Hello,

We sell toys online under our own brand. For next season we want a small radio-controlled quadcopter with a rider figure that also runs as a hovercraft on floors and as a boat on ponds and pools. We expect to sell 100,000 a year.

A child must be able to change from air to land or water by hand, without tools. It has to hover and climb with the figure aboard. On fresh water it must stay up with every hollow flooded, and the battery must stay above the waterline.

Ready to play, in any mode, it must fit within 210 x 210 x 90 mm, and it should weigh no more than 100 g. It must work with our 2.4 GHz remote at 50 m and with our USB charging lead, which suits one 3.7 V lithium cell and charges it outside the toy. Reckon on about 18 W in flight and 0.14 hours of flying on a charge. Changing the battery should take a pull of no more than 15 N.

Most of our returns are toys that arrive broken or break in the first crash. The packed toy must survive a 1 m drop in its carton, and nothing may come loose on the way. A bump against a wall must not let the blade tips touch it, and fingers must be kept off the tips from the side. EN 71-1 and EN 62115 apply.

We assume that you work as toy makers usually do, with your own assembly and decorating lines, and suppliers for plastics and rubber moulding, foam, blow moulding, vacuum forming, stamping, die casting, springs, electronics, batteries and packaging.

Please send us a proposal.

Kind regards

---

**Lift for one craft, not three**

Flight sets the weight, so I start there. Four coreless motors of 7 x 20 mm drive their propellers directly. At 24,000 rpm each should lift 25 g for 1.3 mN m and 1.9 A, so I have 100 g of thrust in all. If the craft carries its floats in the air and weighs the permitted 100 g, it can't climb. The hull therefore stays on the ground: the drone flies alone and drops into the hull for land and water. I estimate the drone at 69 g, which gives 100 / 69 = 1.45 times its weight in thrust.

The motor falls just short. Unloaded it turns at 48,000 rpm and it stalls at 2.5 mN m, so at half speed it gives about 1.25 mN m against the 1.3 I want. Thrust has to be measured early, and before release I need a motor with slightly more torque. Gears would help, but they add noise, mass and parts that break.

The propellers are 51 mm across. Each turns in a ring with a throat radius of 27.3 mm, so the tips have at least 1.8 mm of room. Three spokes below carry the motor cup. The rotor axes stand 72 mm apart, which leaves 12 mm between the 60 mm rings for a narrow body.

**Two rotors that change jobs**

On the ground something has to push and steer. A fifth motor would push with 0.25 N and still need a rudder. The two rear rotors are idle there, push with 2 x 0.245 = 0.49 N and steer by their difference in speed, so I tilt them upright. The customer accepts a change by hand, so a servo would be weight carried for nothing.

The height limit places the hinge. At the front edge of the rings, the raised rings would reach 35.4 + 60 = 95 mm, over the 90 allowed. Through the rotor axes, they would dip to 5.4 mm, into the stern deck at 14.5. I put the axle 16 mm ahead of the rotor axes: the raised rings then span 21.4 to 81.4 mm.

Both rear guards and their axle are one PP moulding, so they can't tilt unevenly. A spring presses an acetal plunger on a lobe of the axle, which passes its dead centre at 45 degrees. The spring has seven working coils of 0.7 mm wire at 3.9 mm mean diameter, about 5.1 N/mm; squeezed from 12.4 to 9.6 mm it gives 14 N. On either stop that acts 3.3 mm off the axle's centre: 14 x 3.3 = 46 mN m. Full thrust tries to lift the level guards with 0.49 N x 16 mm = 8 mN m, so they stay down. A knock from below of about 1 N at the far rim, 46 mm from the axle, overcomes the spring's hold, before friction. The guards then give way instead of taking the whole blow.

**A hull that can take on water**

A thin blown or vacuum-formed shell floats only until it cracks, and parcels crack shells. I use moulded foam, expanded polypropylene at 50 g/l, solid at the stern and sides. I estimate 279 cm³ of it, which can displace 279 g of water under a craft of 85 g. With all hollows flooded I expect the waterline at about 8.5 mm. The battery pack starts at 14.7 mm and the motor caps at 9.2 mm.

The front rotors sit over two wells and blow into a plenum 2 mm deep under the bow. The three windows and the drain in each well's floor add up to about a third of the propeller's disc, so the cushion is throttled. It eases friction; it won't carry the craft. Three smooth ABS gliders take the rest of the weight and keep the foam 2 mm off the floor.

The front rings locate the drone: each presses into a foam seat that is 0.5 mm smaller in diameter. Four feet under the drone reach into holes in the hull, and their barbs catch about 1 mm under ledges of foam. In flight the same feet take level landings: they end 2.4 mm below the motor caps. If the drone lands tilted by more than about 4 degrees toward a corner, a cap touches first, so the feet must grow longer unless tests show that cap and motor stand the blow.

**Power, water and wires**

A 700 mAh cell at 25 C can give 17.5 A, against 15 A as four motors start. It is shut in a welded PP case that slides in from the stern. Case and bay are chamfered along their lower edges, which stops it going in upside down. A tongue in the bay's floor lets go at about 8 N.

There are no gaskets. The board is to be varnished, soft caps close the motors' brush ends, and drains empty the bay and the hull. The motor leads lie in grooves under the inboard spokes. The rear pairs pass close to the axle, with a loop of 10 mm of slack where the tilt takes 6. The antenna is a wire of about 30 mm, near the 31 mm of a quarter wave at 2.4 GHz, and stands up from the board under the cowl. The controller cuts all the motors when a rotor jams or the signal is lost.

**What the moulds ask for**

At 100,000 a year every plastic shape gets its own injection mould. Frame, guards, lower body and battery case are PP with thin walls, because they have to bend in a crash. Canopy, saddle and rider are ABS, for gloss and metallising. Plunger and pivot retainer rub on other parts under load, so they are acetal. All of these have to draw from their moulds. That is why the axle's seats are split between frame and retainer, and why the rider is two half shells and four limbs. Hull and fins are moulded apart, since the leaning fins would lock in the hull's mould.

Assembly starts at the frame. The front motors go in from below, then the rear guards come with their motors, then the board, then the retainer with plunger and spring. The canopy, with saddle and rider already on it, is held by a tail screw; the lower body closes everything with three more. Propellers, pack and hull follow. There are eleven screws in all. For service, the pack slides out, the propellers pull off, and four screws from below open the body.

**Against the customer's list**

Three changes that this list calls for aren't in the model yet: its rear rings still have no grilles, it still has the 700 mAh cell, with pack and bay to match, and its motors still fall just short in torque.

- Size, 210 x 210 x 90 mm: met. It is about 185 x 177 mm, 79 mm high over the helmet and 81 mm with the guards raised.
- Mass, 100 g: met by estimate as it stands; to be weighed again with the grilles and the larger cell. I began with 82 g; the pieces add up to 69 + 16 = 85 g, which leaves 15 g for both. It depends on the foam: at about three times the density the hull weighs 44 g and the limit is broken.
- Hover and climb: 1.45 on paper as it stands, once the motor gives its full 1.3 mN m, but only 100 / (69 + 15) = 1.19 if grilles and cell take the full 15 g, less what the grilles cost in thrust. They should stay well below that; to be tested.
- Running on floors and water: 0.49 N of push against a weight of 0.83 N as it stands, but up to 0.98 N with the full 15 g more, and the grilles take some of the push; to be tested with them on. On floors the gliders carry part of the weight, so it isn't a full hovercraft; the customer has yet to say if that is enough, or the cushion needs wider windows and a skirt.
- Flying time, 0.14 h: just missed. Hover takes 4 x 1.3 = 5.2 A, and 0.7 / 5.2 = 0.135 h, with the cell run flat. With the full 15 g more, hover takes 5.2 x 84 / 69 = 6.3 A, so before release the cell must be changed for one that holds more than 0.14 x 6.3 = 0.88 Ah; how much more has to be worked out, with a reserve and the grilles' loss of thrust, and pack and bay have to grow.
- Power, 18 W: missed; 5.2 x 3.7 = 19 W, and up to 6.3 x 3.7 = 23 W with the added mass. The grilles' loss of thrust comes on top, so I ask the customer whether 23 W or a little more will do.
- Change of mode by a child: no tools are needed; the pull that frees the barbs from the foam is to be tested.
- Afloat when flooded, battery dry: met by estimate at rest, with 279 g of displacement for 85 g and the waterline at 8.5 mm, under the pack's 14.7 mm. The full 15 g more would deepen the draught of 6.5 mm by about 6.5 x 15 / 85 = 1.1 mm, which wets the motor caps but not the battery; to be tested, also at full thrust.
- Battery pull, 15 N: I expect 10 to 12 N with the plug's friction, to be tested.
- Blade tips kept off a wall: the rings stand 4.5 mm outside them; a bump hard enough to bend a ring is to be tested.
- Fingers kept off the tips from the side: met with the rotors level, as the rings stand from 29 to 36 mm, round blades at 34.4 mm. Missed with the rear ones upright, since the rings' open faces then look forward and aft. Before release both faces of each rear ring need a grille that keeps a child's fingers off the blades; it costs mass and thrust, so the climb has to be tested with the grilles on.
- Cell and USB lead: it has one 3.7 V cell, charged outside the toy; whether the lead fits its 2 mm pitch socket is to be tested.
- Range of 50 m with the customer's remote (I still need its radio protocol), the 1 m carton drop with nothing coming loose, EN 71-1 and EN 62115: to be tested.

Some weak spots stay open. The rear rings stand 3.5 mm behind the hull's stern, so the packaging must hold the hull and not the rings. I estimate that a rear ring yields at about 6 N on its far rim; the load of a first crash has to be worked out, and the ring thickened if that is higher. The raised rotors push high above the water, and at full thrust I expect the bow to dip 5 to 6 degrees, which puts the front motors' caps in the water. They must prove tight there, or the bow needs more foam. The power button is under the belly, so the drone has to be lifted out of the hull to switch it on; I must ask the customer whether to move it.

design.py (build123d, millimetres) builds the pieces and their assembly, and ends with product, the parts list, where each made piece names the folder of its shop programs. Its other words: bodies: what moves as one, the first standing still; joins: how the copies of a body hold; joints: a tree, each at 0 in the pose drawn; holds_by: the pair that keeps a setting, or hand, or load; stops: copies that meet at the end of a range; followers: pushed along until they touch; springs: their two ends; cables: drawn only; order: each copy with the way it comes from, and how far; show: about six seconds of the product at work; comes_out: pulls right out; yearly: how many are made in a year; spec: the ratings, loads, sizes and flows of such a product; drives: what moves each axis; balances: it walks, flies, swims or balances. Part 1 of 2:

FILE: design.py
"""Three-in-one toy: a ring-guarded quadcopter with a rider, docked in a foam hull. The bow points to -y, port is +x."""

import math
from functools import cache

from build123d import *


# Outlines are lists of corners, (u, v) or (u, v, radius); plans give the port half, revolved outlines r and z.
WALL, THIN, DRAFT = 0.95, 0.8, 1  # ABS shells, PP shells, degrees

# Rotors and guards
ROTOR = 36  # rotor axes from both centre planes
GUARD_R, GUARD_TOP, GUARD_FOOT = 30, 36, 29
LIP_Z, THROAT_R, THROAT_Z = 35.4, 27.3, 31
GUARD = [(27.4, GUARD_FOOT), (THROAT_R, THROAT_Z), (27.4, 33.4, 5), (29.1, GUARD_TOP, 0.5), (29.9, GUARD_TOP, 0.4), (GUARD_R, LIP_Z), (28.3, 32.9, 4), (28.2, GUARD_FOOT)]
SPOKE_ARC = [(3.6, 24.5), (17, 26.3), (THROAT_R, THROAT_Z)]  # centre line, from the cup up to the ring
FRONT_SPOKE, REAR_SPOKE, SPOKE_W, SPOKE_H = 60, 90, 2.2, 3  # angle of the aft thin spoke; the other stands a third of a turn before it
FRONT_ARM, REAR_ARM = (3.4, 3.3), (4.6, 3.8)  # the inboard spoke, which carries the leads; the pack slides out under the rear ones
GROOVE_W, GROOVE_DEPTH = 1.2, 1.35  # grips the two leads
CUP_TOP, CUP_FOOT, CUP_MOUTH, CUP_WAIST = 31.1, 17.5, 2, SPOKE_ARC[0][1]
CUP = [(4.48, CUP_FOOT), (4.55, 21.5), (4.75, 22.3), (4.8, CUP_WAIST), (4.65, CUP_TOP, 1.4)]
LUG_W, LUG_R, LUG_Z, LUG_SLOT = 3.4, 6, (22.6, 29.4), 1.5
CUP_SLOT_W, CUP_SLOT_TOP = 2, 21
LIP_TAB, LIP_TAB_SECTOR = [(29.2, LIP_Z), (GUARD_R, LIP_Z), (29.95, 36.6, 0.2), (29.25, 36.6, 0.2)], (171.5, 11)  # on the lip of each rear ring: start, angle

# Coreless motor 7 x 20 and its seats
MOTOR_D, MOTOR_L, MOTOR_NOSE, SHAFT_D, SHAFT_OUT = 7, 20, 2.5, 1, 5
MOTOR_Z = 30.2  # the can's front face
MOTOR_END = MOTOR_Z - MOTOR_L
CUP_GRIP, HUB_BORE = MOTOR_D - 0.1, SHAFT_D - 0.05  # press fits on the standard can and shaft
CUP_BORE, CUP_RIB, CUP_LAND = MOTOR_D + 0.38, 14, 5  # a drafted bore with three crush ribs, each so many degrees wide and straight over its land
CAP_D, CAP_BORE, CAP_FOOT, CAP_TOP, CAP_WALL = 8.6, MOTOR_D - 0.4, 9.2, 14.8, 0.7
ROTORS = {"front left": (1, -1, -12), "front right": (-1, -1, 22), "rear left": (1, 1, 16), "rear right": (-1, 1, 8)}  # side, end, angle of the blades

# Propeller; its own z = 0 is the blades' middle plane
PROP_Z, PROP_D, PROP_PITCH, BLADE_T, CAMBER = 34.4, 51, 32, 0.8, 0.35  # the camber of the widest section, which leaves its underside nearly flat
HUB_D, HUB_FOOT, HUB_TOP = 4.8, -2.8, 4.2
HUB_DEPTH = MOTOR_Z + SHAFT_OUT - PROP_Z - HUB_FOOT  # the hub stops on the shaft's end, 0.5 over the cup
BLADE = [(1.2, 3), (3.5, 3.9), (6.5, 5.8), (10, 7.6), (14, 8.7), (18, 9), (21, 8.4), (23.2, 7), (24.6, 5), (25.3, 2.8), (PROP_D / 2, 1.4)]  # radius, chord

# Hull; here a corner's third size is the length of its blend
KEEL, CHINE, DECK, STERN_DECK, EDGE = 2, 17.5, 26, 14.5, 2.6
CHINE_BLEND, DECK_BLEND = 1, 1.4
KEEL_PLAN = [(15, -108.6, 4), (68.4, -65.6, 15), (78, 14, 4)]
CHINE_PLAN = [(15, -108.2, 4), (68, -65.3, 15), (77.5, 13.6, 4)]
DECK_PLAN = [(11, -92.5, 4), (66, -62, 14), (69, 13.3, 4)]
STERN_FOOT_PLAN = [(56, 0, 4), (52, 46, 19), (16, 62.5, 15)]
STERN_TOP_PLAN = [(55.5, 0.5, 4), (51.5, 45.6, 19), (15.9, 62, 15)]
HOOD = [(-118.5, 12.4, 14.4, 4, 3.8, 0), (-118.3, 11, 16, 9, 8.5, 2), (-116.2, 9.8, 17.2, 16.4, 15.2, 3), (-104.5, 2.3, 23.8, 20.8, 18.4, 4), (-72, 2.3, 36.4, 31.6, 26.6, 17), (-46.3, 2.3, 40.2, 36, 31, 2), (-46.1, 5, 37.5, 33, 28.5, 0)]  # y, bottom, top, half widths at both, blend
HOOD_CROWN = 0.7
SHOULDER = [((38.3, -6, 31), (38.3, 2, 31), 0), ((38.6, -9, 34.5), (38.6, 4.4, 34.5), 2), ((43.8, -10.5, 39.8), (45.2, 4.8, 40), 3), ((55, -11.6, 38.4), (61, 14.2, 37.4), 7), ((70.5, -0.4, 31.6), (68.6, 31.4, 34), 4.5), ((78.6, 6, 21.5), (78.6, 35.2, 23.5), 7), ((86.8, 12.6, 9), (86.8, 38, 9), 2), ((87.1, 15, 6.8), (87.1, 35.6, 6.8), 0)]  # front and rear edge of the arch, blend
SHOULDER_FOOT, HULL_ABOVE = 3.2, 45
STERN_GAP_R, STERN_STEP = 33, (41, 4)  # where the deck is cut down round the rear guards
COLLAR = [(26, DECK - 8), (35.2, DECK - 8), (33.6, DECK + 0.8, 4), (32.9, 35.2, 2.4), (26, 35.2)]
COVE, COVE_SHIFT = [(26, DECK - 8), (38.4, DECK - 8), (38.2, DECK - 1.4), (34.2, DECK + 2, 4), (32.4, 33), (26, 33)], 4.8  # the collar flares into the deck toward the hood
VENT_ANGLES, VENT_W, VENT = (-7.5, -2, 3.5), 1.3, [(32.5, 27), (36, 26.6), (36, 36), (31.3, 36), (31.8, 33)]
WELL_FLOOR, SEAT_R = 9, 27.95  # the seat is 0.5 under the ring, and centres and seals it
WELL = [(0, WELL_FLOOR), (26, WELL_FLOOR, 1.5), (26.8, GUARD_FOOT), (SEAT_R, GUARD_FOOT), (SEAT_R, 31.6), (30.3, 34.6), (30.6, HULL_ABOVE), (0, HULL_ABOVE)]
WINDOW_R, WINDOW_SECTORS = (11, 24), [(-12, 56), (66, 58), (158, 40)]  # start, angle
FRONT_DRAIN, REAR_DRAIN = 12, 6  # through the hull under each motor
# Stern, sides and shoulders are solid: the foam alone floats the craft 4 under the trough. On land the front rotors fill a shallow plenum and the hollow bow
FOAM_WALL, PLENUM_TOP, PAD_D = 5, 4, 14
PLENUM_PLAN = [(12.6, -103.2, 3), (62.8, -63.4, 20), (69.4, -10, 5), (24, -10, 3), (16, -23, 3)]
CHAMBER_FOOT_PLAN, CHAMBER_KNEE = [(12.3, -102.8, 3), (49.6, -73.3, 3), (38, -55, 2)], 15
CHAMBER_TOP_PLAN = [(10.6, -90.4, 3), (46.6, -70, 3), (37.4, -55.8, 2)]
CHAMBER_HOOD_PLAN = [(12, -102.2, 3), (23, -70, 3), (24, -54, 3)]
CHAMBER_HOOD_SIDE = [(-104, 18.4), (-71, 30.8, 40), (-53, 34.1)]
CHAMBER_WELL = [(0, 0), (30.8, 0), (31.7, 26), (35.5, 36), (0, 36)]
DOCK_PLAY, TROUGH_Z, CHEEK_WALL = 0.6, 12.4, 3.2  # round the drone's belly; a wall parts its trough from each well
FOOT_POCKET_Z = 8
REAR_POCKET = [(29, 30, 4), (42, 30, 5), (42, 42, 5), (29, 42, 4)]  # the rear motors swing up out of it
REAR_POCKET_MOUTH = [(28, 29, 4.5), (43, 29, 5.5), (42.6, 47.6, 6.5), (28, 47.6, 4.5)]

# Fin, in its own plane: u along the hull, v up the blade
FIN_LEAN, FIN_T, FIN_ROOT = 27, 6.6, (76.6, 0, 16)
FIN = [(16, 0, 3.2), (35, 0, 3.2), (41, 21.3, 5), (19.5, 21.8, 5), (16, 11, 6)]
TENON_Y, TENON_L, SCOOP_R = (18.5, 30), 7.5, 4  # the tenon stands upright in the hull

# Gliders under the hull
GLIDER_D, GLIDER_SOLE, GLIDER_STEM, GLIDER_H, GLIDER_T = 22, 13, 4.4, 7, 1.05
GLIDERS = [(58.5, -57), (-58.5, -57), (0, 50)]

# Body of the drone
BODY_FOOT, SEAM, BODY_TOP = 26, 33, 62  # underside of the frame; where the canopy meets it
FLOOR, TRAY_ABOVE = BODY_FOOT + THIN, GUARD_TOP + 1
BODY_PLAN = [(0, -44.2, 9), (9, -41.3), (36.8, -20), (36.8, 20), (12, 36), (12, 54.2)]
CHEEK = [(30.3, BODY_FOOT - 1), (30.4, GUARD_TOP), (33.2, BODY_TOP + 1)]  # hollow faces round the front guards
HAUNCH = [(30.35, BODY_FOOT - 1), (31.1, BODY_TOP + 1)]  # and round the rear ones
FLANK_Z = (BODY_FOOT - 1, LIP_Z, 40, 47, BODY_TOP + 1)
FLANK = [(9, 24, 23.5, 21, 11, 8), (14, 16.5, 16, 12.5, 7.8, 6.2), (19, 10, 9.8, 7.5, 5.8, 5.2), (23, 8.3, 8.1, 7, 5.7, 5.2), (28, 6.45, 6.3, 6, 5.5, 5.1), (33, 5.5, 5.3, 5.2, 5.05, 4.75), (56, 5.5, 5.3, 5.2, 5.05, 4.75)]  # y, then half widths; the raised guards sweep past it
FOOTBOARD, COWL, ROOF = 38.5, 52, 1.1  # the upper faces are a little thicker than the sides
CANOPY_SIDE = [(-45.2, 32.5), (-29.4, COWL, 2), (-13.2, COWL), (-8.6, FOOTBOARD), (12, FOOTBOARD), (16, 46), (22.5, 50), (25, 57.6, 1.2), (29.5, 57.4, 2.5), (39, 43.2, 4), (53, 39, 2), (55.4, 32.5)]
CANOPY_FRONT = [(38.5, 33.9), (21.7, 36.6), (21.4, 38), (8.4, 52.7), (7.5, BODY_TOP + 2)]
BEVELS = [[(-45, 1.4, 32.8), (-41.3, 2.8, 37.3), (-36, 3.5, 43.9), (-29.4, 3.9, COWL), (-24, 6.6, COWL)], [(23, 6.2, 54), (25, 4.3, 57.6), (29.2, 4, 57.4), (39, 4.1, 43.4), (53, 4.1, 39), (55.6, 4.2, 32)]]  # facets along nose and tail: y, x and z of the upper edge
LENS, LENS_T, LENS_LAP = [(0, -37.6, 0.2), (2.9, -32, 0.3), (1.8, -31.1, 0.3)], 0.85, 0.6
BEZEL_W, BEZEL_H = 0.7, 0.45  # the rim round the lens
BAND = [(29.45, BODY_FOOT), (30.25, BODY_FOOT), (30.08, 35.5), (29.4, 35.5), (27.9, 32.6), (29.35, 32.6, 0.3)]  # the tray's wall behind a front ring; the side lamps shine through it
APRON = [(25.2, BODY_FOOT), (29.6, BODY_FOOT), (29.6, 32.7), (28, 32.7), (27.5, 29.4), (25.25, 26.7)]  # under the ring; it lies on the foam, and roofs the corner of the battery bay
APRON_CORE, APRON_SECTOR = [(26.9, BODY_FOOT), (29.7, BODY_FOOT), (29.7, 32.8), (28.1, 32.8), (28.15, 28.8), (26.95, 27.3)], (90, 84)
PORT_W, PORT_Z = 1.5, 30.45  # the front leads' notch, which a tongue of the lower body shuts under them
HATCH = (3.1, -37.3)  # half width and front of the opening in the tray's floor, for the battery plug and the front motors' plugs

# Saddle, dash and engine covers
SADDLE = [(-25.4, 57, 4.1, 3.2, 0), (-21.8, 57.8, 7.8, 6.4, 0.7), (-17, 58.3, 8.2, 6.9, 0.8), (-13.5, 55.4, 8.4, 7.2, 1.2), (-4, 53.8, 8.6, 7, 3), (7, 50, 8.8, 7.2, 4), (15.7, 50.1, 7.5, 6.3, 1.2), (19, 51.2, 4.9, 4.3, 1.2), (25.4, 55, 4.4, 4, 0)]  # y, top, half widths at foot and top, blend
SADDLE_EDGE, DASH_SEAM, SEAM_W, SEAM_DEPTH = 1.7, -15.5, 0.6, 0.25
ENGINE_ARCH = [(16.5, FOOTBOARD - 2), (15.7, 43, 8), (9.3, 51, 3), (5.5, 51.2), (3, 47)]
ENGINE_Y, BARREL_Y = (-18, 5.6), (-4, 3.4)
BARREL = [(15, FOOTBOARD - 3), (14.5, 45, 3), (10.4, 45.2), (9.2, 56)]

# Rider
HELMET_AT, HELMET_R, HELMET_W = (-9.5, 71.3), 7.2, 6.4
CHIN_AT, CHIN_R, CHIN_W = (-12.4, 68), 4.9, 4.8
HUMP_AT, HUMP_R, HUMP_W = (2.8, 64.2), 5.9, 4
VISOR, VISOR_RISE = [(-20, 69.2), (-8.8, 69.8, 1), (-9.4, 73, 1.5), (-18, 77)], 0.55
CREST_W, CREST_RISE = 2.4, 0.3
TORSO = [(-8.6, 63.4, 66, 1.4), (-7.6, 61, 67.8, 3.8), (-5.5, 59.2, 69.2, 5.8), (-2, 57.8, 69.8, 6.9), (2.5, 57, 69, 6.7), (7, 56.2, 67.2, 6.1), (11.5, 55, 65.4, 6.5), (15, 54.6, 63.4, 6), (17.3, 55.6, 61.6, 4), (18.3, 57.2, 59.8, 1.5)]  # y, z from, z to, half width
TORSO_FLAT = 5.6  # arms and legs are mouldings of their own, on flat seats
SHOULDER_KEY, HIP_KEY, KEY, KEY_ROOT = (-1.6, 64.4), (10.6, 60.8), (4.4, 1.6), 7.2  # oblong pegs set each limb's angle
FOOT_PIN, PIN_D, PIN_L = (16, 9), 1.9, 1.8
HALF_PINS, HALF_PIN_D = [(4.4, 62.4, 5.1), (*HELMET_AT, 5.8)], 1.4  # y, z, height of the boss
ARM = [(1.8, 63.8, 65.6, 6.7, 0.7), (1, 62, 67.4, 6.8, 1.9), (-1.2, 59.4, 68.2, 7.2, 2.4), (-3.8, 56.6, 67.6, 7.9, 2.4), (-6.2, 55, 64, 8.9, 2.2), (-8.8, 54.8, 60.6, 9.6, 2.2), (-12, 55.4, 60.2, 9.9, 2), (-15.4, 56.8, 60.4, 10.1, 1.7), (-17.6, 56.4, 61.8, 10.2, 2.3), (-20.4, 56.4, 62.2, 10.2, 2.4), (-22.4, 57.4, 61.6, 10.2, 1.8), (-23.2, 58.8, 60.2, 10.2, 0.7)]  # y, z from, z to, x of the middle, half thickness
LEG = [(65, 9.4, 11.8, 6.6, 0.7), (64.2, 7.2, 14, 6.8, 1.8), (61.8, 4.6, 15.4, 7.4, 2.4), (58.8, 2.6, 14.2, 8.9, 2.4), (55.8, 0.8, 10.4, 11, 2.3), (53.2, 0, 7.4, 12.8, 2.3), (50.6, 1, 8.4, 14, 2.2), (47.6, 4.4, 10.6, 15.2, 2.1), (44.6, 7.8, 13, 15.8, 1.9), (42, 8, 13.6, 16, 2), (40, 6.6, 12.8, 16, 2.2), (FOOTBOARD, 6.3, 12.2, 16, 2.1)]  # z, y from, y to, x of the middle, half thickness
ARM_PADS = [(7.3, -1.6, 64.8, 3, 2.9), (9.4, -7.8, 57.4, 2.8, 2.6), (10.2, -16.8, 58.9, 2.3, 2.4)]  # shoulder, elbow and cuff: x, y, z, radius, half width
LEG_PADS = [(12.9, 2.6, 53, 2.9, 2.8), (15.7, 10, 45, 2.9, 2.4)]  # knee and boot top
WRIST_AT, WRIST_D, WRIST_X = (-16.8, 58.4), 3.6, (9.6, 3.4)  # a lug that is glued on the dash, so that the rider stands on four points
FIST_AT, FIST_D = (-19.8, 59.2), 1.8  # the hollow of the fist
FINGERS, FINGER_R = [(-20.6, 61.4), (-22, 60.7), (-22.4, 59.2)], 1.15

# Rear tilt: an axle between the rear guards, in V seats that are split between frame and retainer
TILT_Y, TILT_Z, TILT = 20, LIP_Z, 90
AXLE_D, AXLE_PLAY, AXLE_END = 5.4, 0.2, 18
AXLE_HUB, AXLE_FLARE = 7.2, (6.4, 8.6)  # it flares toward each ring: diameter, x from and to
GATE_PAD = 3  # on top of its middle, so that both guards fill alike
SEAT_X, SEAT_Y = (3.45, 5.65), (16.1, 23.9)
STOP_W, STOP_R, STOP_TIP, STOP_RIB, STOP_TOP = 6.5, 6.6, 1.6, 1.8, 31  # a lug, which locates the axle between its seats, meets a rib when the guards stand upright
LEDGE_X, LEDGE_RIB, LEDGE_Y, KNUCKLE_FOOT = 8.6, 5.6, (38.2, 42), 27.4  # when level, each ring lies on a ledge of the tray
KNUCKLE = [(25.45, KNUCKLE_FOOT, 0.6), (29.8, KNUCKLE_FOOT), (29.93, 35.5), (29.4, 35.7), (27.5, 33.1), (25.45, 31.7, 1)]  # stiffens the ring from its ledge to the axle
KNUCKLE_END = [(27.5, 29.1, 0.1), (28.1, 29.1), (28.2, 32.4), (28, 32.6), (27.7, 32.4), (27.45, 31.6, 0.2)]
GUSSET_R, GUSSET_W = 16, 9  # the inboard spoke widens from this radius into the knuckle
KNUCKLE_SECTOR, KNUCKLE_RUN = (170, 52), 14  # start, angle; it runs out into the ring over so many degrees at each end
REAR_PORT_Z, LEAD_WAY_SECTOR, LEAD_WAY = 29, (178, 30), (29, 31.9)  # the leads pass under it, and lie in a rebate on its outside: r, z
LEAD_NOTCH = (16.6, 25.4, 29.4)  # in the frame's wall under the axle: y from, y to, z
CLEAT_AT, CLEAT_TOP = (8.6, 11.2, 28.2), 29.6  # a slotted rib that grips the rear leads
SLACK_X, SLACK_Z = 1.2, 32.6  # their loop gives 10 of slack; the raised guards take 6

# Detent: a sprung plunger presses on one lobe of the axle, which passes its dead centre half way
# It clamps the guards on either stop against their full thrust, and draws them back after a light knock
LOBE_W, LOBE_ARM, LOBE_R = 4.4, 4.7, 1.3
PLUNGER_Y = TILT_Y + LOBE_ARM * math.cos(math.radians(TILT / 2)) + LOBE_R
PLUNGER_LIFT, PLUNGER_SPARE = TILT_Y + LOBE_ARM + LOBE_R - PLUNGER_Y, 0.4
DETENT_RANGE = [-PLUNGER_SPARE, PLUNGER_LIFT + PLUNGER_SPARE]
PLUNGER_W, PLUNGER_L, PLUNGER_H, PLUNGER_WALL, PLUNGER_PLAY = 4.6, 7, 7.7, 1.2, 0.1
PLUNGER_LUG, SPRING_PIN = (1, 2), (2.8, 2.5)  # each side lug's reach and height; the pin's diameter and length
SPRING_WIRE, SPRING_D, SPRING_COILS, SPRING_FREE, SPRING_L = 0.7, 4.6, 7, 12.4, 9.6
SPRING_Y = PLUNGER_Y + PLUNGER_L
RETAINER_ROOF, RETAINER_T, RETAINER_WALL, RETAINER_FOOT = TILT_Z + PLUNGER_H / 2 + PLUNGER_PLAY, 1.3, 0.95, 32.4
RETAINER_END = SPRING_Y + SPRING_L + 1.1
RETAINER_SCREWS, EAR_W, EAR_T = [(5.2, 14.5), (-5.2, 14.5), (0, 44.1)], 3.6, 1.5

# Thread-forming screws 1.4
SCREW_D, SCREW_HEAD, PILOT, CLEAR, BOSS = 1.4, 2.7, 1.1, 1.6, 3.1
BODY_SCREWS, TAIL_SCREW, TAIL_SEAT = [(28.5, 0), (-28.5, 0), (0, -39.8)], (0, 49.6), 27.5
SADDLE_SCREWS = [(3.4, -3.5), (-3.4, -3.5)]
BOARD_SCREWS = [(18.6, 4), (-18.6, 4)]
DOWELS, DOWEL_D, DOWEL_L = [(31.8, 0), (-31.8, 0)], 1.6, 1.7  # on the frame, for the lower body

# Control board and its sockets
BOARD_Z, BOARD_T = 29, 0.8
BOARD_TOP = BOARD_Z + BOARD_T
BOARD = [(5.4, -31, 1), (6.6, -25.4, 8), (9, -19.6, 8), (13.3, -14, 8), (18.5, -9.7, 8), (24, -6.8, 1), (24, 5.6, 1), (17, 9.2, 1)]
BOARD_REST = (0, -17)
FRONT_SOCKET, REAR_SOCKET = (4.4, -20.2), (12.8, 6.1)  # port; between the two pins, of which the inner is plus
SOCKET_W, SOCKET_Y, SOCKET_H, SOCKET_WALL, MATED_H = 4.25, (-1.15, 2.05), 4.2, 0.45, 5.2  # PicoBlade 1.25, two poles, upright
PIN_PITCH, PIN_HOLE = 1.25, 0.5
ANTENNA_AT, ANTENNA_D, ANTENNA_RISE, ANTENNA_RUN, ANTENNA_BEND, ANTENNA_ANGLE = (9.2, -13.8), 0.5, 18, 13, 1.5, 53
BAROMETER_AT, BAROMETER, BAROMETER_PAD = (-7.4, -1.6), (2.8, 2.4, 1.9), (4.6, 4, 3)
BUTTON_AT, BUTTON_D, BUTTON_FLANGE, BUTTON_STEM, BUTTON_PROUD = (-20.5, -1), 4, 5.4, 1.8, 1.3
SWITCH, SWITCH_H, SWITCH_PLUNGER, SWITCH_TRAVEL = (3, 2.5, 1.2), 1.6, 1.5, 0.25  # tactile switch, surface mount, as B3U-1000P
BUTTON_PLAY = 0.45  # the button hangs clear of the switch by more than the mouldings stray
BUTTON_TRAVEL = BUTTON_PLAY + SWITCH_TRAVEL

# Battery pack and its bay
CELL, CELL_Y, CELL_BOARD, CELL_PAD = (25, 42, 8), 0.5, 4, (16, 24, 2.2)  # lithium polymer 802540 with its protection board
PACK_Z, PACK_WALL, PACK_CHAMFER = (14.7, 25.8), 0.85, 1.8  # the chamfer leads the pack in, and keys it in the bay
PACK_PLAN = [(6, -25.5), (13.9, -20, 2.6), (13.9, 22.6, 1.2)]
PACK_NOSE, PACK_END = PACK_PLAN[0][1], PACK_PLAN[-1][1]
GRIP_W, GRIP_END = 10.6, 53
GRIP_SIDE = [(21, 16), (33, 19.2, 10), (44.4, 21.2, 2), (46.6, 20, 1.2), (GRIP_END + 1, 23.6)]  # its underside, with a lip for a fingertip
BELLY, BAY_END, SPONSON_Z, BAY_CHAMFER = 13.6, 21.8, 22, 2.2
BAY_PLAN = [(4.6, -31.5, 1.2), (4.8, -27.85), (14.7, -20.75, 2.6), (15.05, BAY_END + 7)]  # it narrows to 0.1 of play at the pack's nose
BAY_WINDOW = (-7, 7, -19, 0)  # drains the bay
SPONSON, TAB_W, TAB_T, TAB_END = (25, 5.2), 6.4, 1, 34
# The pack's catch lets go at a pull of about 8 N; the frame holds the pack down within 0.2, so the barb keeps 0.6
CATCH_W, CATCH_L, CATCH_Z, CATCH_BARB, CATCH_ANGLE, CATCH_TIP, RAIL_X = 12, 4, (12.9, 14.5), 0.8, 62, 5, 9.9
CATCH_BEAM, CATCH_RUN = 12, 2  # the tongue stands on a beam of its own depth across the bay's floor: its width and its run-out
# Four feet take the drone's landings before its motors do; in the hull their barbs catch 1 deep under ledges of the foam
FEET, FOOT_X, FOOT_T, FOOT_Z = [(-15.6, -1), (BAY_END, 1)], (7.6, 12.2), 1.5, 6.8  # y of the barbed face, and the way that it looks
BARB, BARB_Z, LEDGE_Z = 1.2, 8.6, 9.4
PLUG, PLUG_Z, POLE_PITCH, POLE_D, POLE_L, POLE_LEAD = (6, 5, 3.8), 22.9, 2, 1, 3.2, 0.3  # two-pole battery connector, 2.0 pitch: each half's housing
PLUG_TAILS, TAIL_D = [(1.7, -28.1), (-1.7, -28.1)], 1.2  # plus, minus
LEAD_D = 0.6  # motor leads, 28 AWG


def outline(corners, plane=Plane.XY):
    """A face on the plane through corners (u, v) or (u, v, radius)."""
    points, runs = [Vector(*c[:2]) for c in corners], []
    for k, (corner, p) in enumerate(zip(corners, points)):
        back, ahead = (points[k - 1] - p).normalized(), (points[(k + 1) % len(points)] - p).normalized()
        radius, half = sum(corner[2:]), math.radians(back.get_angle(ahead)) / 2
        leg, rise = radius / math.tan(half), radius / math.sin(half) - radius
        runs.append([p + back * leg, p + (back + ahead).normalized() * rise, p + ahead * leg] if radius else [p])
    edges = []
    for run, following in zip(runs, runs[1:] + runs[:1]):
        edges += [Edge.make_three_point_arc(*run)] if len(run) == 3 else []
        edges.append(Edge.make_line(run[-1], following[0]))
    return plane * Face(Wire(edges))


def both_sides(half):
    """The corners of a symmetric outline, from those of its port half."""
    return [*half, *[(-c[0], *c[1:]) for c in reversed(half) if c[0]]]


def inset(corners, by):
    """The same corners with every side moved to its left: inward, if they run anticlockwise."""
    points, moved = [Vector(*c[:2]) for c in corners], []
    for k, (corner, p) in enumerate(zip(corners, points)):
        a, b = (p - points[k - 1]).normalized(), (points[(k + 1) % len(points)] - p).normalized()
        q = p + Vector(-a.Y - b.Y, a.X + b.X) * (by / (1 + a.dot(b)))
        moved.append((q.X, q.Y, *[max(r - math.copysign(1, a.cross(b).Z) * by, 0.2) for r in corner[2:]]))
    return moved


def level(z):
    return Plane.XY.offset(z)


def lean(height, degrees=DRAFT):
    """How far a drafted face leans over that height."""
    return abs(height) * math.tan(math.radians(degrees))


def stacked(*layers):
    """A solid through plan outlines, each (z, corners)."""
    return Solid.make_loft([outline(corners, level(z)).outer_wire() for z, corners in layers], ruled=True)


def drafted(corners, z0, z1, degrees=DRAFT):
    """A plan outline at z0, carried up or down to z1 and narrowing by its draft; a negative draft widens it."""
    return stacked((z0, corners), (z1, inset(corners, lean(z1 - z0, degrees))))


def box(x0, x1, y0, y1):
    return [(x0, y0), (x1, y0), (x1, y1), (x0, y1)]


def hole(x, y, d, z0, z1):
    return Solid.make_cylinder(d / 2, z1 - z0, Plane((x, y, z0)))


def pilot_hole(x, y, mouth, end):
    """A screw's pilot hole with its lead-in."""
    return turned([(0, mouth), (SCREW_D / 2 + 0.05, mouth), (PILOT / 2 + 0.03, mouth + math.copysign(0.3, end - mouth)), (PILOT / 2 - 0.03, end), (0, end)], x, y)


def along_x(corners, x0, x1):
    """A side outline (y, z), drawn out from x0 to x1."""
    return Solid.extrude(outline(corners, Plane.YZ.offset(x0)), (x1 - x0, 0, 0))


def along_y(corners, y0, y1):
    """A front outline (x, z), drawn out from y0 to y1."""
    return Solid.extrude(outline(corners, Plane.XZ.offset(-y0)), (0, y1 - y0, 0))


def under(ridge, wall=0, foot=20):
    """All that lies under a ridge line (y, z), less a wall."""
    return along_x(inset([(ridge[0][0], foot), (ridge[-1][0], foot), *reversed(ridge)], wall), -50, 50)


def turned(corners, x=0, y=0, start=0, angle=360):
    """An outline (r, z), revolved about the upright through x, y."""
    return Solid.revolve(outline(corners, Plane.XZ), angle, Axis.Z).moved(Location((x, y, 0), start))


def post(x, y, d, z0, z1, degrees=DRAFT):
    """A round boss or core pin, d across at z0 and narrowing toward z1."""
    return turned([(0, z0), (d / 2, z0), (d / 2 - lean(z1 - z0, degrees), z1), (0, z1)], x, y)


def dowel(x, y, d, root, tip):
    """A locating pin with its lead-in."""
    return turned([(0, root), (d / 2, root), (d / 2 - 0.02, tip + math.copysign(0.6, root - tip)), (d / 2 - 0.4, tip), (0, tip)], x, y)


def pair(shape):
    """A port feature and its starboard twin."""
    return [shape, shape.mirror(Plane.YZ)]


def sculpted(sections, blends):
    """A loft with all its edges rounded. A section is a ring of corners (x, y, z, blend); the first and last are flat, and
    blends has the length over which the surface turns at each of the others."""
    rings = []
    for section in sections:
        points = [Vector(*c[:3]) for c in section]
        rings.append([q for k, p in enumerate(points) for q in (p + (points[k - 1] - p).normalized() * section[k][3], p, p + (points[(k + 1) % len(points)] - p).normalized() * section[k][3])])

    def toward(a, b, length):
        share = length * len(a) / sum((q - p).length for p, q in zip(a, b))
        return [p + (q - p) * share for p, q in zip(a, b)]

    bands, last = [], rings[0]
    for before, ring, after, blend in zip(rings, rings[1:], rings[2:], blends):
        bands += [[last, start := toward(ring, before, blend)], [start, ring, last := toward(ring, after, blend)]]
    bands.append([last, rings[-1]])
    spans = [span for k in range(0, len(last), 3) for span in ((k, k + 1, k + 2), (k + 2, (k + 3) % len(last)))]
    skin = [Face.make_bezier_surface([[ring[k] for k in span] for ring in band]) for band in bands for span in spans]
    ends = [Face(Wire([Edge.make_bezier(*[ring[k] for k in span]) for span in spans])) for ring in (rings[0], rings[-1])]
    return Solid(Shell(skin + ends)).fix()


def slab(*layers):
    """A sculpted body through symmetric plans, each (z, port half, blend); the top and bottom edges are rounded too."""
    (z0, first, blend0), (z1, last, blend1) = layers[0], layers[-1]
    plans = [(z0, inset(both_sides(first), blend0 + 0.5)), *[(z, both_sides(half)) for z, half, _ in layers], (z1, inset(both_sides(last), blend1 + 0.5))]
    return sculpted([[(x, y, z, blend) for x, y, blend in plan] for z, plan in plans], [blend for *_, blend in layers])


def hull_skirt():
    """The float: upright sides, a chamfered cheek and the deck, cut down at the stern."""
    with BuildPart() as skirt:
        add(slab((KEEL, KEEL_PLAN, EDGE), (CHINE, CHINE_PLAN, CHINE_BLEND), (DECK, DECK_PLAN, DECK_BLEND)))
        add(drafted(box(-STERN_STEP[0], STERN_STEP[0], STERN_STEP[1], ROTOR), DECK + 1, STERN_DECK - 1), mode=Mode.SUBTRACT)
        add(pair(post(ROTOR, ROTOR, 2 * STERN_GAP_R, HULL_ABOVE, STERN_DECK - 1.5)), mode=Mode.SUBTRACT)
    return skirt.part


def hull_hood():
    """The raised bow panel, from the nose up to the wells."""
    sections = []
    for y, low, high, foot, top, _ in HOOD:
        edge = min(EDGE + 0.4, 0.4 * (high - low))
        sections.append(both_sides([(foot, y, low, edge), (top, y, high - HOOD_CROWN * top / 30, edge), (0, y, high, 0.55 * top)]))
    return sculpted(sections, [row[-1] for row in HOOD[1:-1]])


def hull_shoulder():
    """The port shoulder: an arch that sweeps back round the rear guard."""
    sections = []
    for k, ((xf, yf, zf), (xr, yr, zr), _) in enumerate(SHOULDER):
        low = SHOULDER_FOOT + 1.5 * (k in (0, len(SHOULDER) - 1))
        edge, spread = min(EDGE + 0.4, 0.42 * (zf - low)), lean(zf - low, 1.5)
        sections.append([(xf, yf, zf, edge), (xr, yr, zr, edge), (xr, yr + spread, low, edge), (xf, yf - spread, low, edge)])
    return sculpted(sections, [row[-1] for row in SHOULDER[1:-1]])


def fin_place(side):
    """Where the port (1) or starboard (-1) fin stands."""
    x, y, z = FIN_ROOT
    return Location((side * x, y, z), (0, side * FIN_LEAN, 0))


def fin_pocket():
    """The fin's blade lies on the pocket's leaning wall; the inner wall is upright, and leaves an arched scoop behind the blade."""
    inner, outer, high = [(fin_place(1) * Pos(u * FIN_T / 2, 0, v)).position for u, v in ((-1, 0), (1, 0), (1, 24))]
    front = FIN[0][0] - 0.8
    with BuildPart() as pocket:
        add(along_y([(inner.X, inner.Z), (outer.X, outer.Z), (high.X, high.Z), (inner.X - 0.7, high.Z)], 0, 45))
        add(drafted([(inner.X - 1, front + SCOOP_R, SCOOP_R), (outer.X - 1, front, 2), (95, front), (95, 44), (inner.X - 1, 44)], 40, 10), mode=Mode.INTERSECT)
    return pocket.part


def fin_tenon():
    """The port fin's tenon as it stands in the hull, and its mortise."""
    x, _, z = FIN_ROOT
    half = FIN_T / 2 * math.cos(math.radians(FIN_LEAN)) - 0.1
    return drafted([(u, v, half - 0.4) for u, v in box(x - half, x + half, *TENON_Y)], z + 4, z - TENON_L - 2)


def dock_pockets():
    """Plans and floors of the room for the drone's tray, tabs, screw heads, sponsons and bay."""
    (nose_x, nose_y), wing_x, screw_y, heads = BODY_PLAN[1], BODY_PLAN[2][0], BODY_SCREWS[-1][1], BODY_FOOT - TAB_T - 1.7
    plate = ROTOR - BAND[0][0]
    return [(both_sides([(nose_x + 3.6, nose_y - 4.1), (wing_x + 0.6, -14), (wing_x + 0.6, 14)]), BODY_FOOT),
            (box(-plate, plate, screw_y - TAB_W / 2, BAY_PLAN[1][1]), BODY_FOOT - TAB_T - 0.4),
            (box(-SCREW_HEAD, SCREW_HEAD, screw_y - SCREW_HEAD / 2, BAY_PLAN[1][1]), heads),
            (box(-TAB_END, TAB_END, -TAB_W / 2, 14), heads),
            (box(-SPONSON[0], SPONSON[0], -SPONSON[1], 14), SPONSON_Z - BUTTON_PROUD - 1),
            (both_sides([*BAY_PLAN[:-1], (BAY_PLAN[-1][0], PACK_END + CATCH_TIP + 1, 3)]), TROUGH_Z)]


def air_chamber():
    """The plenum and the hollow of the bow, which leave walls round the wells and pads for the gliders."""
    foot = both_sides(CHAMBER_FOOT_PLAN)
    with BuildPart() as room:
        add(stacked((KEEL - 1, foot), (CHAMBER_KNEE, inset(foot, lean(CHAMBER_KNEE, 2))), (DECK - FOAM_WALL, both_sides(CHAMBER_TOP_PLAN))))
        add(drafted(both_sides(CHAMBER_HOOD_PLAN), KEEL - 1, HULL_ABOVE, 2) & under(CHAMBER_HOOD_SIDE, foot=0))
        add(pair(turned(CHAMBER_WELL, ROTOR, -ROTOR, 135)), mode=Mode.SUBTRACT)
        add(drafted(both_sides(PLENUM_PLAN), KEEL - 1, PLENUM_TOP, 3))
        add([post(x, y, PAD_D, 0, DECK, -2) for x, y in GLIDERS[:2]], mode=Mode.SUBTRACT)
    return room.part


def wells():
    """The two lift ducts; a cheek of foam shuts each off from the drone's bay."""
    with BuildPart() as ducts:
        add(pair(turned(WELL, ROTOR, -ROTOR, 135)))
        add(drafted(inset(both_sides(BAY_PLAN), -DOCK_PLAY - CHEEK_WALL - 0.3), BODY_FOOT, KEEL, -DRAFT), mode=Mode.SUBTRACT)
    return ducts.part.solids()


def hull_openings():
    """The windows of the wells, the drains under the motors, and the stepped holes in which the drone's feet catch, which drain its trough."""
    near, far = WINDOW_R
    window = [(near - 0.2, KEEL - 1), (far + 0.2, KEEL - 1), (far, WELL_FLOOR + 0.1), (near, WELL_FLOOR + 0.1)]
    port = [turned(window, ROTOR, -ROTOR, start, angle) for start, angle in WINDOW_SECTORS]
    port += [post(ROTOR, -ROTOR, FRONT_DRAIN, KEEL - 1, WELL_FLOOR + 0.1), post(ROTOR, ROTOR, REAR_DRAIN, KEEL - 1, FOOT_POCKET_Z + 0.1)]
    for y, way in FEET:
        for reach, top in ((0.4, TROUGH_Z + 0.1), (BARB + 1, LEDGE_Z)):
            port.append(drafted(box(FOOT_X[0] - 0.8, FOOT_X[1] + 0.8, *sorted((y - way * (FOOT_T + 1.4), y + way * reach))), KEEL - 1, top))
    return [opening for shape in port for opening in pair(shape)]


def make_hull():
    with BuildPart() as hull:
        add([hull_skirt(), slab((KEEL + 0.15, STERN_FOOT_PLAN, EDGE), (STERN_DECK, STERN_TOP_PLAN, EDGE)), hull_hood(), *pair(hull_shoulder())])
        add(pair(turned(COLLAR, ROTOR, -ROTOR, 135)))
        add(pair(turned(COVE, ROTOR - COVE_SHIFT, -ROTOR, 170, 190)))
        add(wells(), mode=Mode.SUBTRACT)
        add([vent for angle in VENT_ANGLES for vent in pair(along_y(VENT, -VENT_W / 2, VENT_W / 2).moved(Location((ROTOR, -ROTOR, 0), angle)))], mode=Mode.SUBTRACT)
        add([*pair(fin_pocket()), *pair(fin_tenon())], mode=Mode.SUBTRACT)
        for plan, floor in dock_pockets():
            add(drafted(inset(plan, -DOCK_PLAY), floor, HULL_ABOVE, -DRAFT), mode=Mode.SUBTRACT)
        add(pair(stacked((FOOT_POCKET_Z, REAR_POCKET), (STERN_DECK + 0.5, REAR_POCKET_MOUTH))), mode=Mode.SUBTRACT)
        add(air_chamber(), mode=Mode.SUBTRACT)
        add(hull_openings(), mode=Mode.SUBTRACT)
        add([post(x, y, GLIDER_STEM + 0.4, KEEL - 1, GLIDER_H) for x, y in GLIDERS], mode=Mode.SUBTRACT)
    return hull.part


def make_fin_left():
    half, tip = FIN_T / 2 - 0.1, lean(TENON_L, FIN_LEAN)
    with BuildPart() as tenon:
        add(fin_place(1).inverse() * fin_tenon())
        add(along_y([(-half, 4), (-half, 0.4), (-FIN_T, -1), (tip - FIN_T, 1.2 - TENON_L), (tip - 1.4, -TENON_L), (tip + 1.4, -TENON_L), (tip + FIN_T, 1.2 - TENON_L), (half, 4)], 0, 45), mode=Mode.INTERSECT)
    with BuildPart() as fin:
        with BuildSketch(Plane.YZ):
            add(outline(FIN))
        extrude(amount=FIN_T / 2, both=True)
        fillet(fin.edges().filter_by(Plane.YZ), FIN_T / 2 - 0.4)
        add(tenon.part)
    return fin.part


def make_fin_right():
    return mirrored(make_fin_left())


def make_glider():
    rim, sole, stem = GLIDER_D / 2, GLIDER_SOLE / 2, GLIDER_STEM / 2
    with BuildPart() as glider:
        with BuildSketch(Plane.XZ):
            add(outline([(0, 0), (sole, 0, 12), (rim - 0.1, KEEL - GLIDER_T, 0.5), (rim, KEEL), (rim - 1.2, KEEL), (sole - 0.1, GLIDER_T, 11), (stem + 0.1, GLIDER_T), (stem, GLIDER_H - 0.8),
                         (stem - 0.4, GLIDER_H), (stem - GLIDER_T, GLIDER_H), (stem - GLIDER_T - 0.1, GLIDER_T), (0, GLIDER_T)]))
        revolve(axis=Axis.Z)
    return glider.part


def spoke_arc():
    return Edge.make_three_point_arc(*[(r, 0, z) for r, z in SPOKE_ARC])


def along_spoke(section, angle, inner, outer):
    """A section (across, up), carried along the spokes' arc between two radii."""
    arc = spoke_arc()
    with BuildPart() as bar:
        with BuildSketch(Plane(arc @ 0, x_dir=(0, 1, 0), z_dir=arc % 0)):
            add(section)
        revolve(axis=Axis(arc.arc_center, (0, -1, 0)), revolution_arc=1.1 * math.degrees(arc.length / arc.radius))
        add(turned(box(inner, outer, 0, GUARD_TOP), start=180), mode=Mode.INTERSECT)
    return bar.part.rotate(Axis.Z, angle)


def groove_roof(arm):
    """How far the roof of an inboard spoke's groove lies under the centre line."""
    return arm[1] / 2 - GROOVE_DEPTH


def guard(spoke, arm, port_z):
    """A port guard about its rotor's axis: ring, three spokes, and the motor cup with a lug between each two."""
    spoke_angles, lug_angles = (180, spoke, spoke - 120), (spoke - 60, spoke / 2 + 90, spoke / 2 + 210)
    lug = [(3, -LUG_W / 2), (LUG_R, -LUG_W / 2, 0.5), (LUG_R, LUG_W / 2, 0.5), (3, LUG_W / 2)]
    rib = [(CUP_BORE / 2 + 0.05, CUP_FOOT), (CUP_BORE / 2 + 0.05, MOTOR_Z), (CUP_GRIP / 2, MOTOR_Z), (CUP_GRIP / 2, MOTOR_Z - CUP_LAND), (MOTOR_D / 2 + 0.02, CUP_FOOT + 1)]
    sections = [Face(Wire([Edge.make_ellipse(w / 2, h / 2)])) for w, h in (arm, (SPOKE_W, SPOKE_H), (SPOKE_W, SPOKE_H))]
    bars = [along_spoke(section, angle, MOTOR_D / 2 + 0.6, THROAT_R + 0.5) for section, angle in zip(sections, spoke_angles)]
    groove = along_spoke(outline(box(-GROOVE_W / 2, GROOVE_W / 2, -5, -groove_roof(arm))), 180, CUP[3][0] + 0.1, THROAT_R + 0.6).split(level(port_z), Keep.BOTTOM)
    with BuildPart() as unit:
        add([turned(GUARD, start=215), turned([(0, CUP_FOOT), *CUP, (0, CUP_TOP)], start=spoke + 25), *bars])
        add(groove, mode=Mode.SUBTRACT)
        add([stacked((LUG_Z[0], inset(lug, 0.15)), (CUP_WAIST, lug), (LUG_Z[1], inset(lug, 0.3))).rotate(Axis.Z, angle) for angle in lug_angles])
        add([drafted(box(CUP[3][0] + 0.05, 8, -LUG_SLOT / 2, LUG_SLOT / 2), CUP_TOP, CUP_WAIST + 0.8).rotate(Axis.Z, angle) for angle in lug_angles], mode=Mode.SUBTRACT)
        add([drafted(box(2, 6, -CUP_SLOT_W / 2, CUP_SLOT_W / 2), CUP_FOOT - 1, CUP_SLOT_TOP).rotate(Axis.Z, angle) for angle in lug_angles], mode=Mode.SUBTRACT)
        add([post(0, 0, CUP_BORE, CUP_FOOT, MOTOR_Z, 0.6), hole(0, 0, 2 * CUP_MOUTH, MOTOR_Z, CUP_TOP)], mode=Mode.SUBTRACT)
        add([turned(rib, start=angle - CUP_RIB / 2, angle=CUP_RIB) for angle in spoke_angles])
    return unit.part, groove


def ring_port(y, end, top):
    """A notch from below for the leads of the port rotor at y, through its ring and out to that radius."""
    return drafted(box(THROAT_R - 0.6, end, -PORT_W / 2, PORT_W / 2), BODY_FOOT - 2, top).moved(Location((ROTOR, y, 0), 180))


def front_ports():
    return pair(ring_port(-ROTOR, GUARD_R + 0.6, PORT_Z))


def body(wall, foot):
    """The drone's body between the four guards, at full height; with a wall, the room inside it."""
    rows = [outline([(45, FLANK_Z[-1]), (45, FLANK_Z[0]), *[(w - wall * (1.5 if y < 20 else 1.2), z) for w, z in zip(widths, FLANK_Z)]], Plane.XZ.offset(-y)).outer_wire() for y, *widths in FLANK]
    with BuildPart() as shape:
        add(drafted(inset(both_sides(BODY_PLAN), 1.1 * wall + lean(foot - BODY_FOOT)), foot, BODY_TOP - wall))
        for y, hollow in ((-ROTOR, CHEEK), (ROTOR, HAUNCH)):
            add(pair(turned([(0, hollow[0][1]), *[(r + wall, z) for r, z in hollow], (0, hollow[-1][1])], ROTOR, y)), mode=Mode.SUBTRACT)
        add(pair(Solid.make_loft(rows, ruled=True)), mode=Mode.SUBTRACT)
    return shape.part


def tray_blank(wall, foot):
    return drafted(inset(both_sides(BODY_PLAN), wall + lean(SEAM - BODY_FOOT) - lean(TRAY_ABOVE - SEAM)), TRAY_ABOVE, foot)


def tray(wall, foot):
    """The frame's tray, which follows the canopy's rim and narrows downward; with a wall, the room inside it."""
    top, gap = TRAY_ABOVE, wall - lean(TRAY_ABOVE - SEAM)
    flank = [(45, FLANK[0][0]), (45, FLANK[-1][0]), *[(width, y) for y, _, width, *_ in reversed(FLANK)]]
    with BuildPart() as shape:
        add(tray_blank(wall, foot))
        add(pair(hole(ROTOR, -ROTOR, 2 * (BAND[0][0] + 0.15 + wall / 2), foot, top)), mode=Mode.SUBTRACT)
        add(pair(post(ROTOR, ROTOR, 2 * (HAUNCH[0][0] + 0.15 + gap), top, foot, -DRAFT)), mode=Mode.SUBTRACT)
        add(pair(drafted(inset(flank, -gap), top, foot, -DRAFT)), mode=Mode.SUBTRACT)
    return shape.part


def lead_notches():
    return pair(drafted(box(SEAT_X[1] + 0.3, 14, *LEAD_NOTCH[:2]), GUARD_TOP, LEAD_NOTCH[2]))


def seat_notch(way):
    """The half of the axle's seats that lies under (-1) or over (1) it; only the two front flanks touch."""
    r, free = AXLE_D / 2, AXLE_D / 2 + AXLE_PLAY
    front, back = r * math.sqrt(2) - free, free * (math.sqrt(2) - 1)
    corners = [(-free - 0.05, -1), (-free, front), (-front, free), (back, free), (free, back), (free + 0.05, -1)]
    return along_x([(TILT_Y + u, TILT_Z + way * v) for u, v in corners], -8, 8)


def ledge_plan(reach):
    """The port ledge, from within the tail's wall out to that x."""
    return box(FLANK[-1][2] - THIN / 2 - 0.2, reach, *LEDGE_Y)

def make_frame():
    """The tray with the two front guards, the board's bosses and the lower half of the tilt's seats and guide."""
    tail_x, tail_y = TAIL_SCREW
    (hatch_x, hatch_y), (apron_start, apron_angle) = HATCH, APRON_SECTOR
    slide, cradle = TILT_Z - PLUNGER_H / 2 - PLUNGER_PLAY, TILT_Z - SPRING_D / 2 - 0.15
    plunger_end, spring_end = SPRING_Y + PLUNGER_LIFT + PLUNGER_SPARE + 0.3, SPRING_Y + SPRING_L - 0.1
    with BuildPart() as frame:
        add(tray(0, BODY_FOOT))
        split(bisect_by=level(SEAM), keep=Keep.BOTTOM)
        add(tray(THIN, FLOOR), mode=Mode.SUBTRACT)
        add(pair(turned(BAND, ROTOR, -ROTOR) & tray_blank(0, BODY_FOOT)))
        add(pair(guard(FRONT_SPOKE, FRONT_ARM, PORT_Z)[0].moved(Location((ROTOR, -ROTOR, 0)))))
        add(pair(turned(APRON, ROTOR, -ROTOR, apron_start, apron_angle) - turned(APRON_CORE, ROTOR, -ROTOR, apron_start + 2, apron_angle - 4)))
        add(front_ports(), mode=Mode.SUBTRACT)
        # seats of the axle, its stops, the rib under plunger and spring, and the way of the rear leads
        add(pair(drafted(box(*SEAT_X, SEAT_Y[0] - 0.8, SEAT_Y[1]), TILT_Z, FLOOR - 0.2, -0.6)))
        add(seat_notch(-1), mode=Mode.SUBTRACT)
        add(drafted(box(-SEAT_X[0] - 0.5, SEAT_X[0] + 0.5, TILT_Y, TILT_Y + STOP_RIB), STOP_TOP, FLOOR - 0.2, -0.6))
        add(pair(drafted(ledge_plan(LEDGE_X), KNUCKLE_FOOT, BODY_FOOT) + drafted(ledge_plan(LEDGE_RIB), KNUCKLE_FOOT, SEAM)))
        for start, end, top in ((PLUNGER_Y + 0.4, RETAINER_END + 1, slide), (plunger_end, spring_end, cradle)):
            add(drafted(box(-0.45, 0.45, start, end), FLOOR - 0.2, top, 0.6))
        add(lead_notches(), mode=Mode.SUBTRACT)
        x, y, z = CLEAT_AT
        add(pair(drafted(box(x - 0.5, x + 0.5, y - 1.6, y + 1.6), FLOOR - 0.2, CLEAT_TOP) - drafted(box(x - 1, x + 1, y - LEAD_D, y + LEAD_D), z - LEAD_D, SEAM, -DRAFT)))
        # bosses, dowels and openings
        add([post(x, y, BOSS + 0.1, FLOOR - 0.2, BOARD_Z) for x, y in BOARD_SCREWS])
        add([post(*BOARD_REST, 1.6, FLOOR - 0.2, BOARD_Z), *[post(x, y, BOSS + 0.2, TILT_Z, FLOOR - 0.2, -0.6) for x, y in RETAINER_SCREWS]])
        add([post(x, y, BOSS + 2, FLOOR - 0.2, FLOOR + 1.2) for x, y in BODY_SCREWS[:2]])
        add([post(x, y, BOSS + 0.4, FLOOR + 1.2, FLOOR, 5) for x, y in BODY_SCREWS[:2]], mode=Mode.SUBTRACT)
        add([dowel(x, y, DOWEL_D, BODY_FOOT, BODY_FOOT - DOWEL_L) for x, y in DOWELS])
        add(post(tail_x, tail_y, SCREW_HEAD + 2.3, FLOOR - 0.2, TAIL_SEAT + THIN))
        add(post(tail_x, tail_y, SCREW_HEAD + 0.7, BODY_FOOT, TAIL_SEAT), mode=Mode.SUBTRACT)
        add([pilot_hole(x, y, BOARD_Z, BODY_FOOT) for x, y in BOARD_SCREWS] + [pilot_hole(x, y, TILT_Z, TILT_Z - 6) for x, y in RETAINER_SCREWS], mode=Mode.SUBTRACT)
        add([hole(x, y, CLEAR, BODY_FOOT, SEAM) for x, y in (*BODY_SCREWS, TAIL_SCREW)], mode=Mode.SUBTRACT)
        add(hole(*BUTTON_AT, BUTTON_STEM + 0.5, BODY_FOOT, FLOOR), mode=Mode.SUBTRACT)
        with BuildSketch(level(BODY_FOOT)):
            add([outline(box(-hatch_x, hatch_x, hatch_y, PACK_NOSE)), outline(box(-POLE_PITCH, POLE_PITCH, PACK_NOSE, PACK_NOSE + POLE_L + 0.4))])
            with Locations((0, -ROTOR)):
                Rectangle(2 * (ROTOR - GUARD_R), PORT_W)
        extrude(amount=THIN, mode=Mode.SUBTRACT)
    return frame.part


def lobe_nose():
    """The centre (y, z) of the lobe's nose when the guards are level."""
    return PLUNGER_Y - LOBE_R, TILT_Z - LOBE_ARM * math.sin(math.radians(TILT / 2))


def lead_ways():
    """The rebate for the leads on the outside of each rear ring, and their notch into it."""
    r, z = LEAD_WAY
    rebate = turned([(r - 0.1, BODY_FOOT), (GUARD_R + 1, BODY_FOOT), (GUARD_R + 1, z), (r + 0.05, z, 0.4)], ROTOR, ROTOR, *LEAD_WAY_SECTOR)
    return [*pair(rebate), *pair(ring_port(ROTOR, r + 0.4, REAR_PORT_Z))]


def knuckle():
    """The thick part of the port rear ring, which tapers into the thin one at both ends, and the spoke's gusset."""
    start, angle = KNUCKLE_SECTOR

    def section(corners, at):
        return outline(corners, Plane.XZ).outer_wire().moved(Location((ROTOR, ROTOR, 0), at))

    ends = [Solid.make_loft([section(KNUCKLE, at), section(KNUCKLE_END, at + run)], ruled=True) for at, run in ((start, -KNUCKLE_RUN), (start + angle, KNUCKLE_RUN))]
    web = along_spoke(Face(Wire([Edge.make_ellipse(0.6 * GUSSET_W, REAR_ARM[1] / 2 - 0.1)])), 0, GUSSET_R, THROAT_R)
    web &= Solid.extrude(outline([(GUSSET_R + 0.5, -0.8), (THROAT_R, -GUSSET_W / 2), (THROAT_R, GUSSET_W / 2), (GUSSET_R + 0.5, 0.8)]), (0, 0, GUARD_TOP))
    return turned(KNUCKLE, ROTOR, ROTOR, start, angle) + [*ends, web.moved(Location((ROTOR, ROTOR, 0), 180))]


def make_rear_guards():
    """Both rear guards on their axle, so that they tilt as one."""
    unit, groove = [shape.moved(Location((ROTOR, ROTOR, 0))) for shape in guard(REAR_SPOKE, REAR_ARM, REAR_PORT_Z)]
    root = AXLE_D / 2 - 0.1
    square = math.acos((root - LOBE_R) / LOBE_ARM)  # the flanks are tangent to the nose
    flanks = [(u + r * math.cos(square), r * math.sin(square)) for u, r in ((LOBE_ARM, LOBE_R), (0, root))]
    with BuildPart() as axle:
        with BuildSketch(Plane((0, TILT_Y, TILT_Z))):
            add(outline(both_sides([(AXLE_END, 0), (AXLE_END, AXLE_HUB / 2), (AXLE_FLARE[1], AXLE_HUB / 2), (AXLE_FLARE[0], AXLE_D / 2)])))
        revolve(axis=Axis((0, TILT_Y, TILT_Z), (1, 0, 0)))
        add(pair(turned([(0, GUARD_FOOT), (27.6, GUARD_FOOT), (27.8, 33.3), (29.2, 35.6), (31.6, 40), (0, 40)], ROTOR, ROTOR)), mode=Mode.SUBTRACT)
        with BuildSketch(Plane.YZ):
            with Locations(Location((TILT_Y, TILT_Z), -TILT / 2)):
                Polygon(*flanks, *[(u, -v) for u, v in reversed(flanks)], align=None)
            with Locations(lobe_nose()):
                Circle(LOBE_R)
        lobe = extrude(amount=LOBE_W, both=True, mode=Mode.PRIVATE)
        add(lobe & drafted(box(-LOBE_W / 2, LOBE_W / 2, 0, ROTOR), TILT_Z + 1, BODY_FOOT))
        add(along_x([(TILT_Y - STOP_R, TILT_Z), (TILT_Y, TILT_Z), (TILT_Y, TILT_Z + AXLE_D / 2 - 0.1), (TILT_Y - STOP_R + 0.1, TILT_Z + STOP_TIP, 0.5)], -STOP_W / 2, STOP_W / 2))
        add(post(0, TILT_Y, GATE_PAD, TILT_Z, TILT_Z + AXLE_HUB / 2))
    with BuildPart() as guards:
        add([*pair(unit), *pair(knuckle())])
        add([*lead_ways(), *pair(groove)], mode=Mode.SUBTRACT)
        add([axle.part, *pair(turned(LIP_TAB, ROTOR, ROTOR, *LIP_TAB_SECTOR))])
    return guards.part


def retainer_room():
    """The room under the retainer's roof, for the axle's lug and lobe, the plunger and the spring."""
    guide = PLUNGER_W / 2 + 1.5 * PLUNGER_PLAY
    return drafted(both_sides([(SEAT_X[0], 10), (SEAT_X[0], SEAT_Y[1] - 0.9), (guide, SEAT_Y[1] - 0.9), (guide, SPRING_Y + SPRING_L)]), RETAINER_ROOF, RETAINER_FOOT - 1, -0.6)


def lug_slots():
    """The slots in the retainer's side walls, open below, whose ends stop the plunger's lugs."""
    reach, height = PLUNGER_LUG
    half, front = PLUNGER_W / 2 + reach + 0.5, SPRING_Y - PLUNGER_WALL
    return drafted(box(-half, half, front + DETENT_RANGE[0], SPRING_Y + DETENT_RANGE[1]), TILT_Z + height / 2 + 0.3, RETAINER_FOOT - 1, -DRAFT)


def make_retainer():
    """Caps the axle's seats, and houses plunger and spring; it sits between the seats, and its end wall in a notch of the frame's rib."""
    (front, back), side = SEAT_Y, PLUNGER_W / 2 + 1.5 * PLUNGER_PLAY + RETAINER_WALL
    ear_x = RETAINER_SCREWS[0][0]
    with BuildPart() as retainer:
        add(drafted(both_sides([(ear_x + EAR_W / 2, front, 0.4), (SEAT_X[1] - 0.1, TILT_Y - 1), (SEAT_X[1] - 0.1, back, 0.6), (side, back), (side, RETAINER_END, 0.4)]), TILT_Z, RETAINER_ROOF + RETAINER_T, 0.6))
        add(drafted(box(-side, side, back - 0.9, RETAINER_END), TILT_Z, RETAINER_FOOT, 0.6))
        with BuildSketch(level(TILT_Z)):
            for x, y in RETAINER_SCREWS:
                root = front + 0.6 if x else RETAINER_END - 0.6
                add(outline([(u, v, 0.1 if v == root else EAR_W / 2 - 0.2) for u, v in box(x - EAR_W / 2, x + EAR_W / 2, *sorted((root, y + math.copysign(EAR_W / 2, y - root))))]))
            with Locations(RETAINER_SCREWS):
                Circle(CLEAR / 2, mode=Mode.SUBTRACT)
        extrude(amount=EAR_T)
        add([retainer_room(), lug_slots(), seat_notch(1) & along_x(box(0, back - 0.9, 0, BODY_TOP), -9, 9)], mode=Mode.SUBTRACT)
        with BuildSketch(level(RETAINER_ROOF)):  # window for the raised lobe
            add(outline([(x, y, 0.4) for x, y in box(-LOBE_W / 2 - 0.25, LOBE_W / 2 + 0.25, TILT_Y + 0.9, PLUNGER_Y + 0.7)]))
        extrude(amount=RETAINER_T, mode=Mode.SUBTRACT)
    return retainer.part


def make_plunger():
    """The detent's plunger, about the middle of its face: cored from both sides, with a pin for the spring and, level with that, two lugs that keep it in the retainer."""
    reach, height = PLUNGER_LUG
    pin_d, pin_l = SPRING_PIN
    with BuildPart() as plunger:
        with Locations((0, PLUNGER_L / 2, 0)):
            Box(PLUNGER_W, PLUNGER_L, PLUNGER_H)
        chamfer(plunger.edges().filter_by(Axis.X), 0.2)
        with BuildSketch(Plane.YZ.offset(PLUNGER_W / 2)):
            with Locations((PLUNGER_L / 2, 0)):
                RectangleRounded(PLUNGER_L - 2 * PLUNGER_WALL, PLUNGER_H - 2 * PLUNGER_WALL, 0.6)
        core = extrude(amount=(PLUNGER_WALL - PLUNGER_W) / 2, taper=2, mode=Mode.SUBTRACT)
        mirror(core, Plane.YZ, mode=Mode.SUBTRACT)
        with Locations((0, PLUNGER_L - PLUNGER_WALL / 2, 0)):
            Box(PLUNGER_W + 2 * reach, PLUNGER_WALL, height)
        add(dowel(0, 0, pin_d, PLUNGER_L, PLUNGER_L + pin_l).rotate(Axis.X, -90))
    return plunger.part


def make_spring():
    with BuildPart() as spring:
        with BuildSketch():
            Circle(SPRING_D / 2)
            Circle(SPRING_D / 2 - SPRING_WIRE, mode=Mode.SUBTRACT)
        extrude(amount=SPRING_L)
    return spring.part


@cache
def canopy_form(wall=0):
    with BuildPart() as form:
        add(body(wall, SEAM - wall))
        add(under(CANOPY_SIDE, wall * ROOF / WALL), mode=Mode.INTERSECT)
        add(along_y(inset(both_sides([(CANOPY_FRONT[0][0], 20), *CANOPY_FRONT]), wall), -60, 60), mode=Mode.INTERSECT)
        for bevel in BEVELS:
            facets = [outline([(x - 1.45 * wall - 1.2, z + 2), (x - 1.45 * wall + 3.6, z - 6), (x + 7, z - 6), (x + 7, z + 2)], Plane.XZ.offset(-y)).outer_wire() for y, x, z in bevel]
            add(pair(Solid.make_loft(facets, ruled=True)), mode=Mode.SUBTRACT)
    return form.part
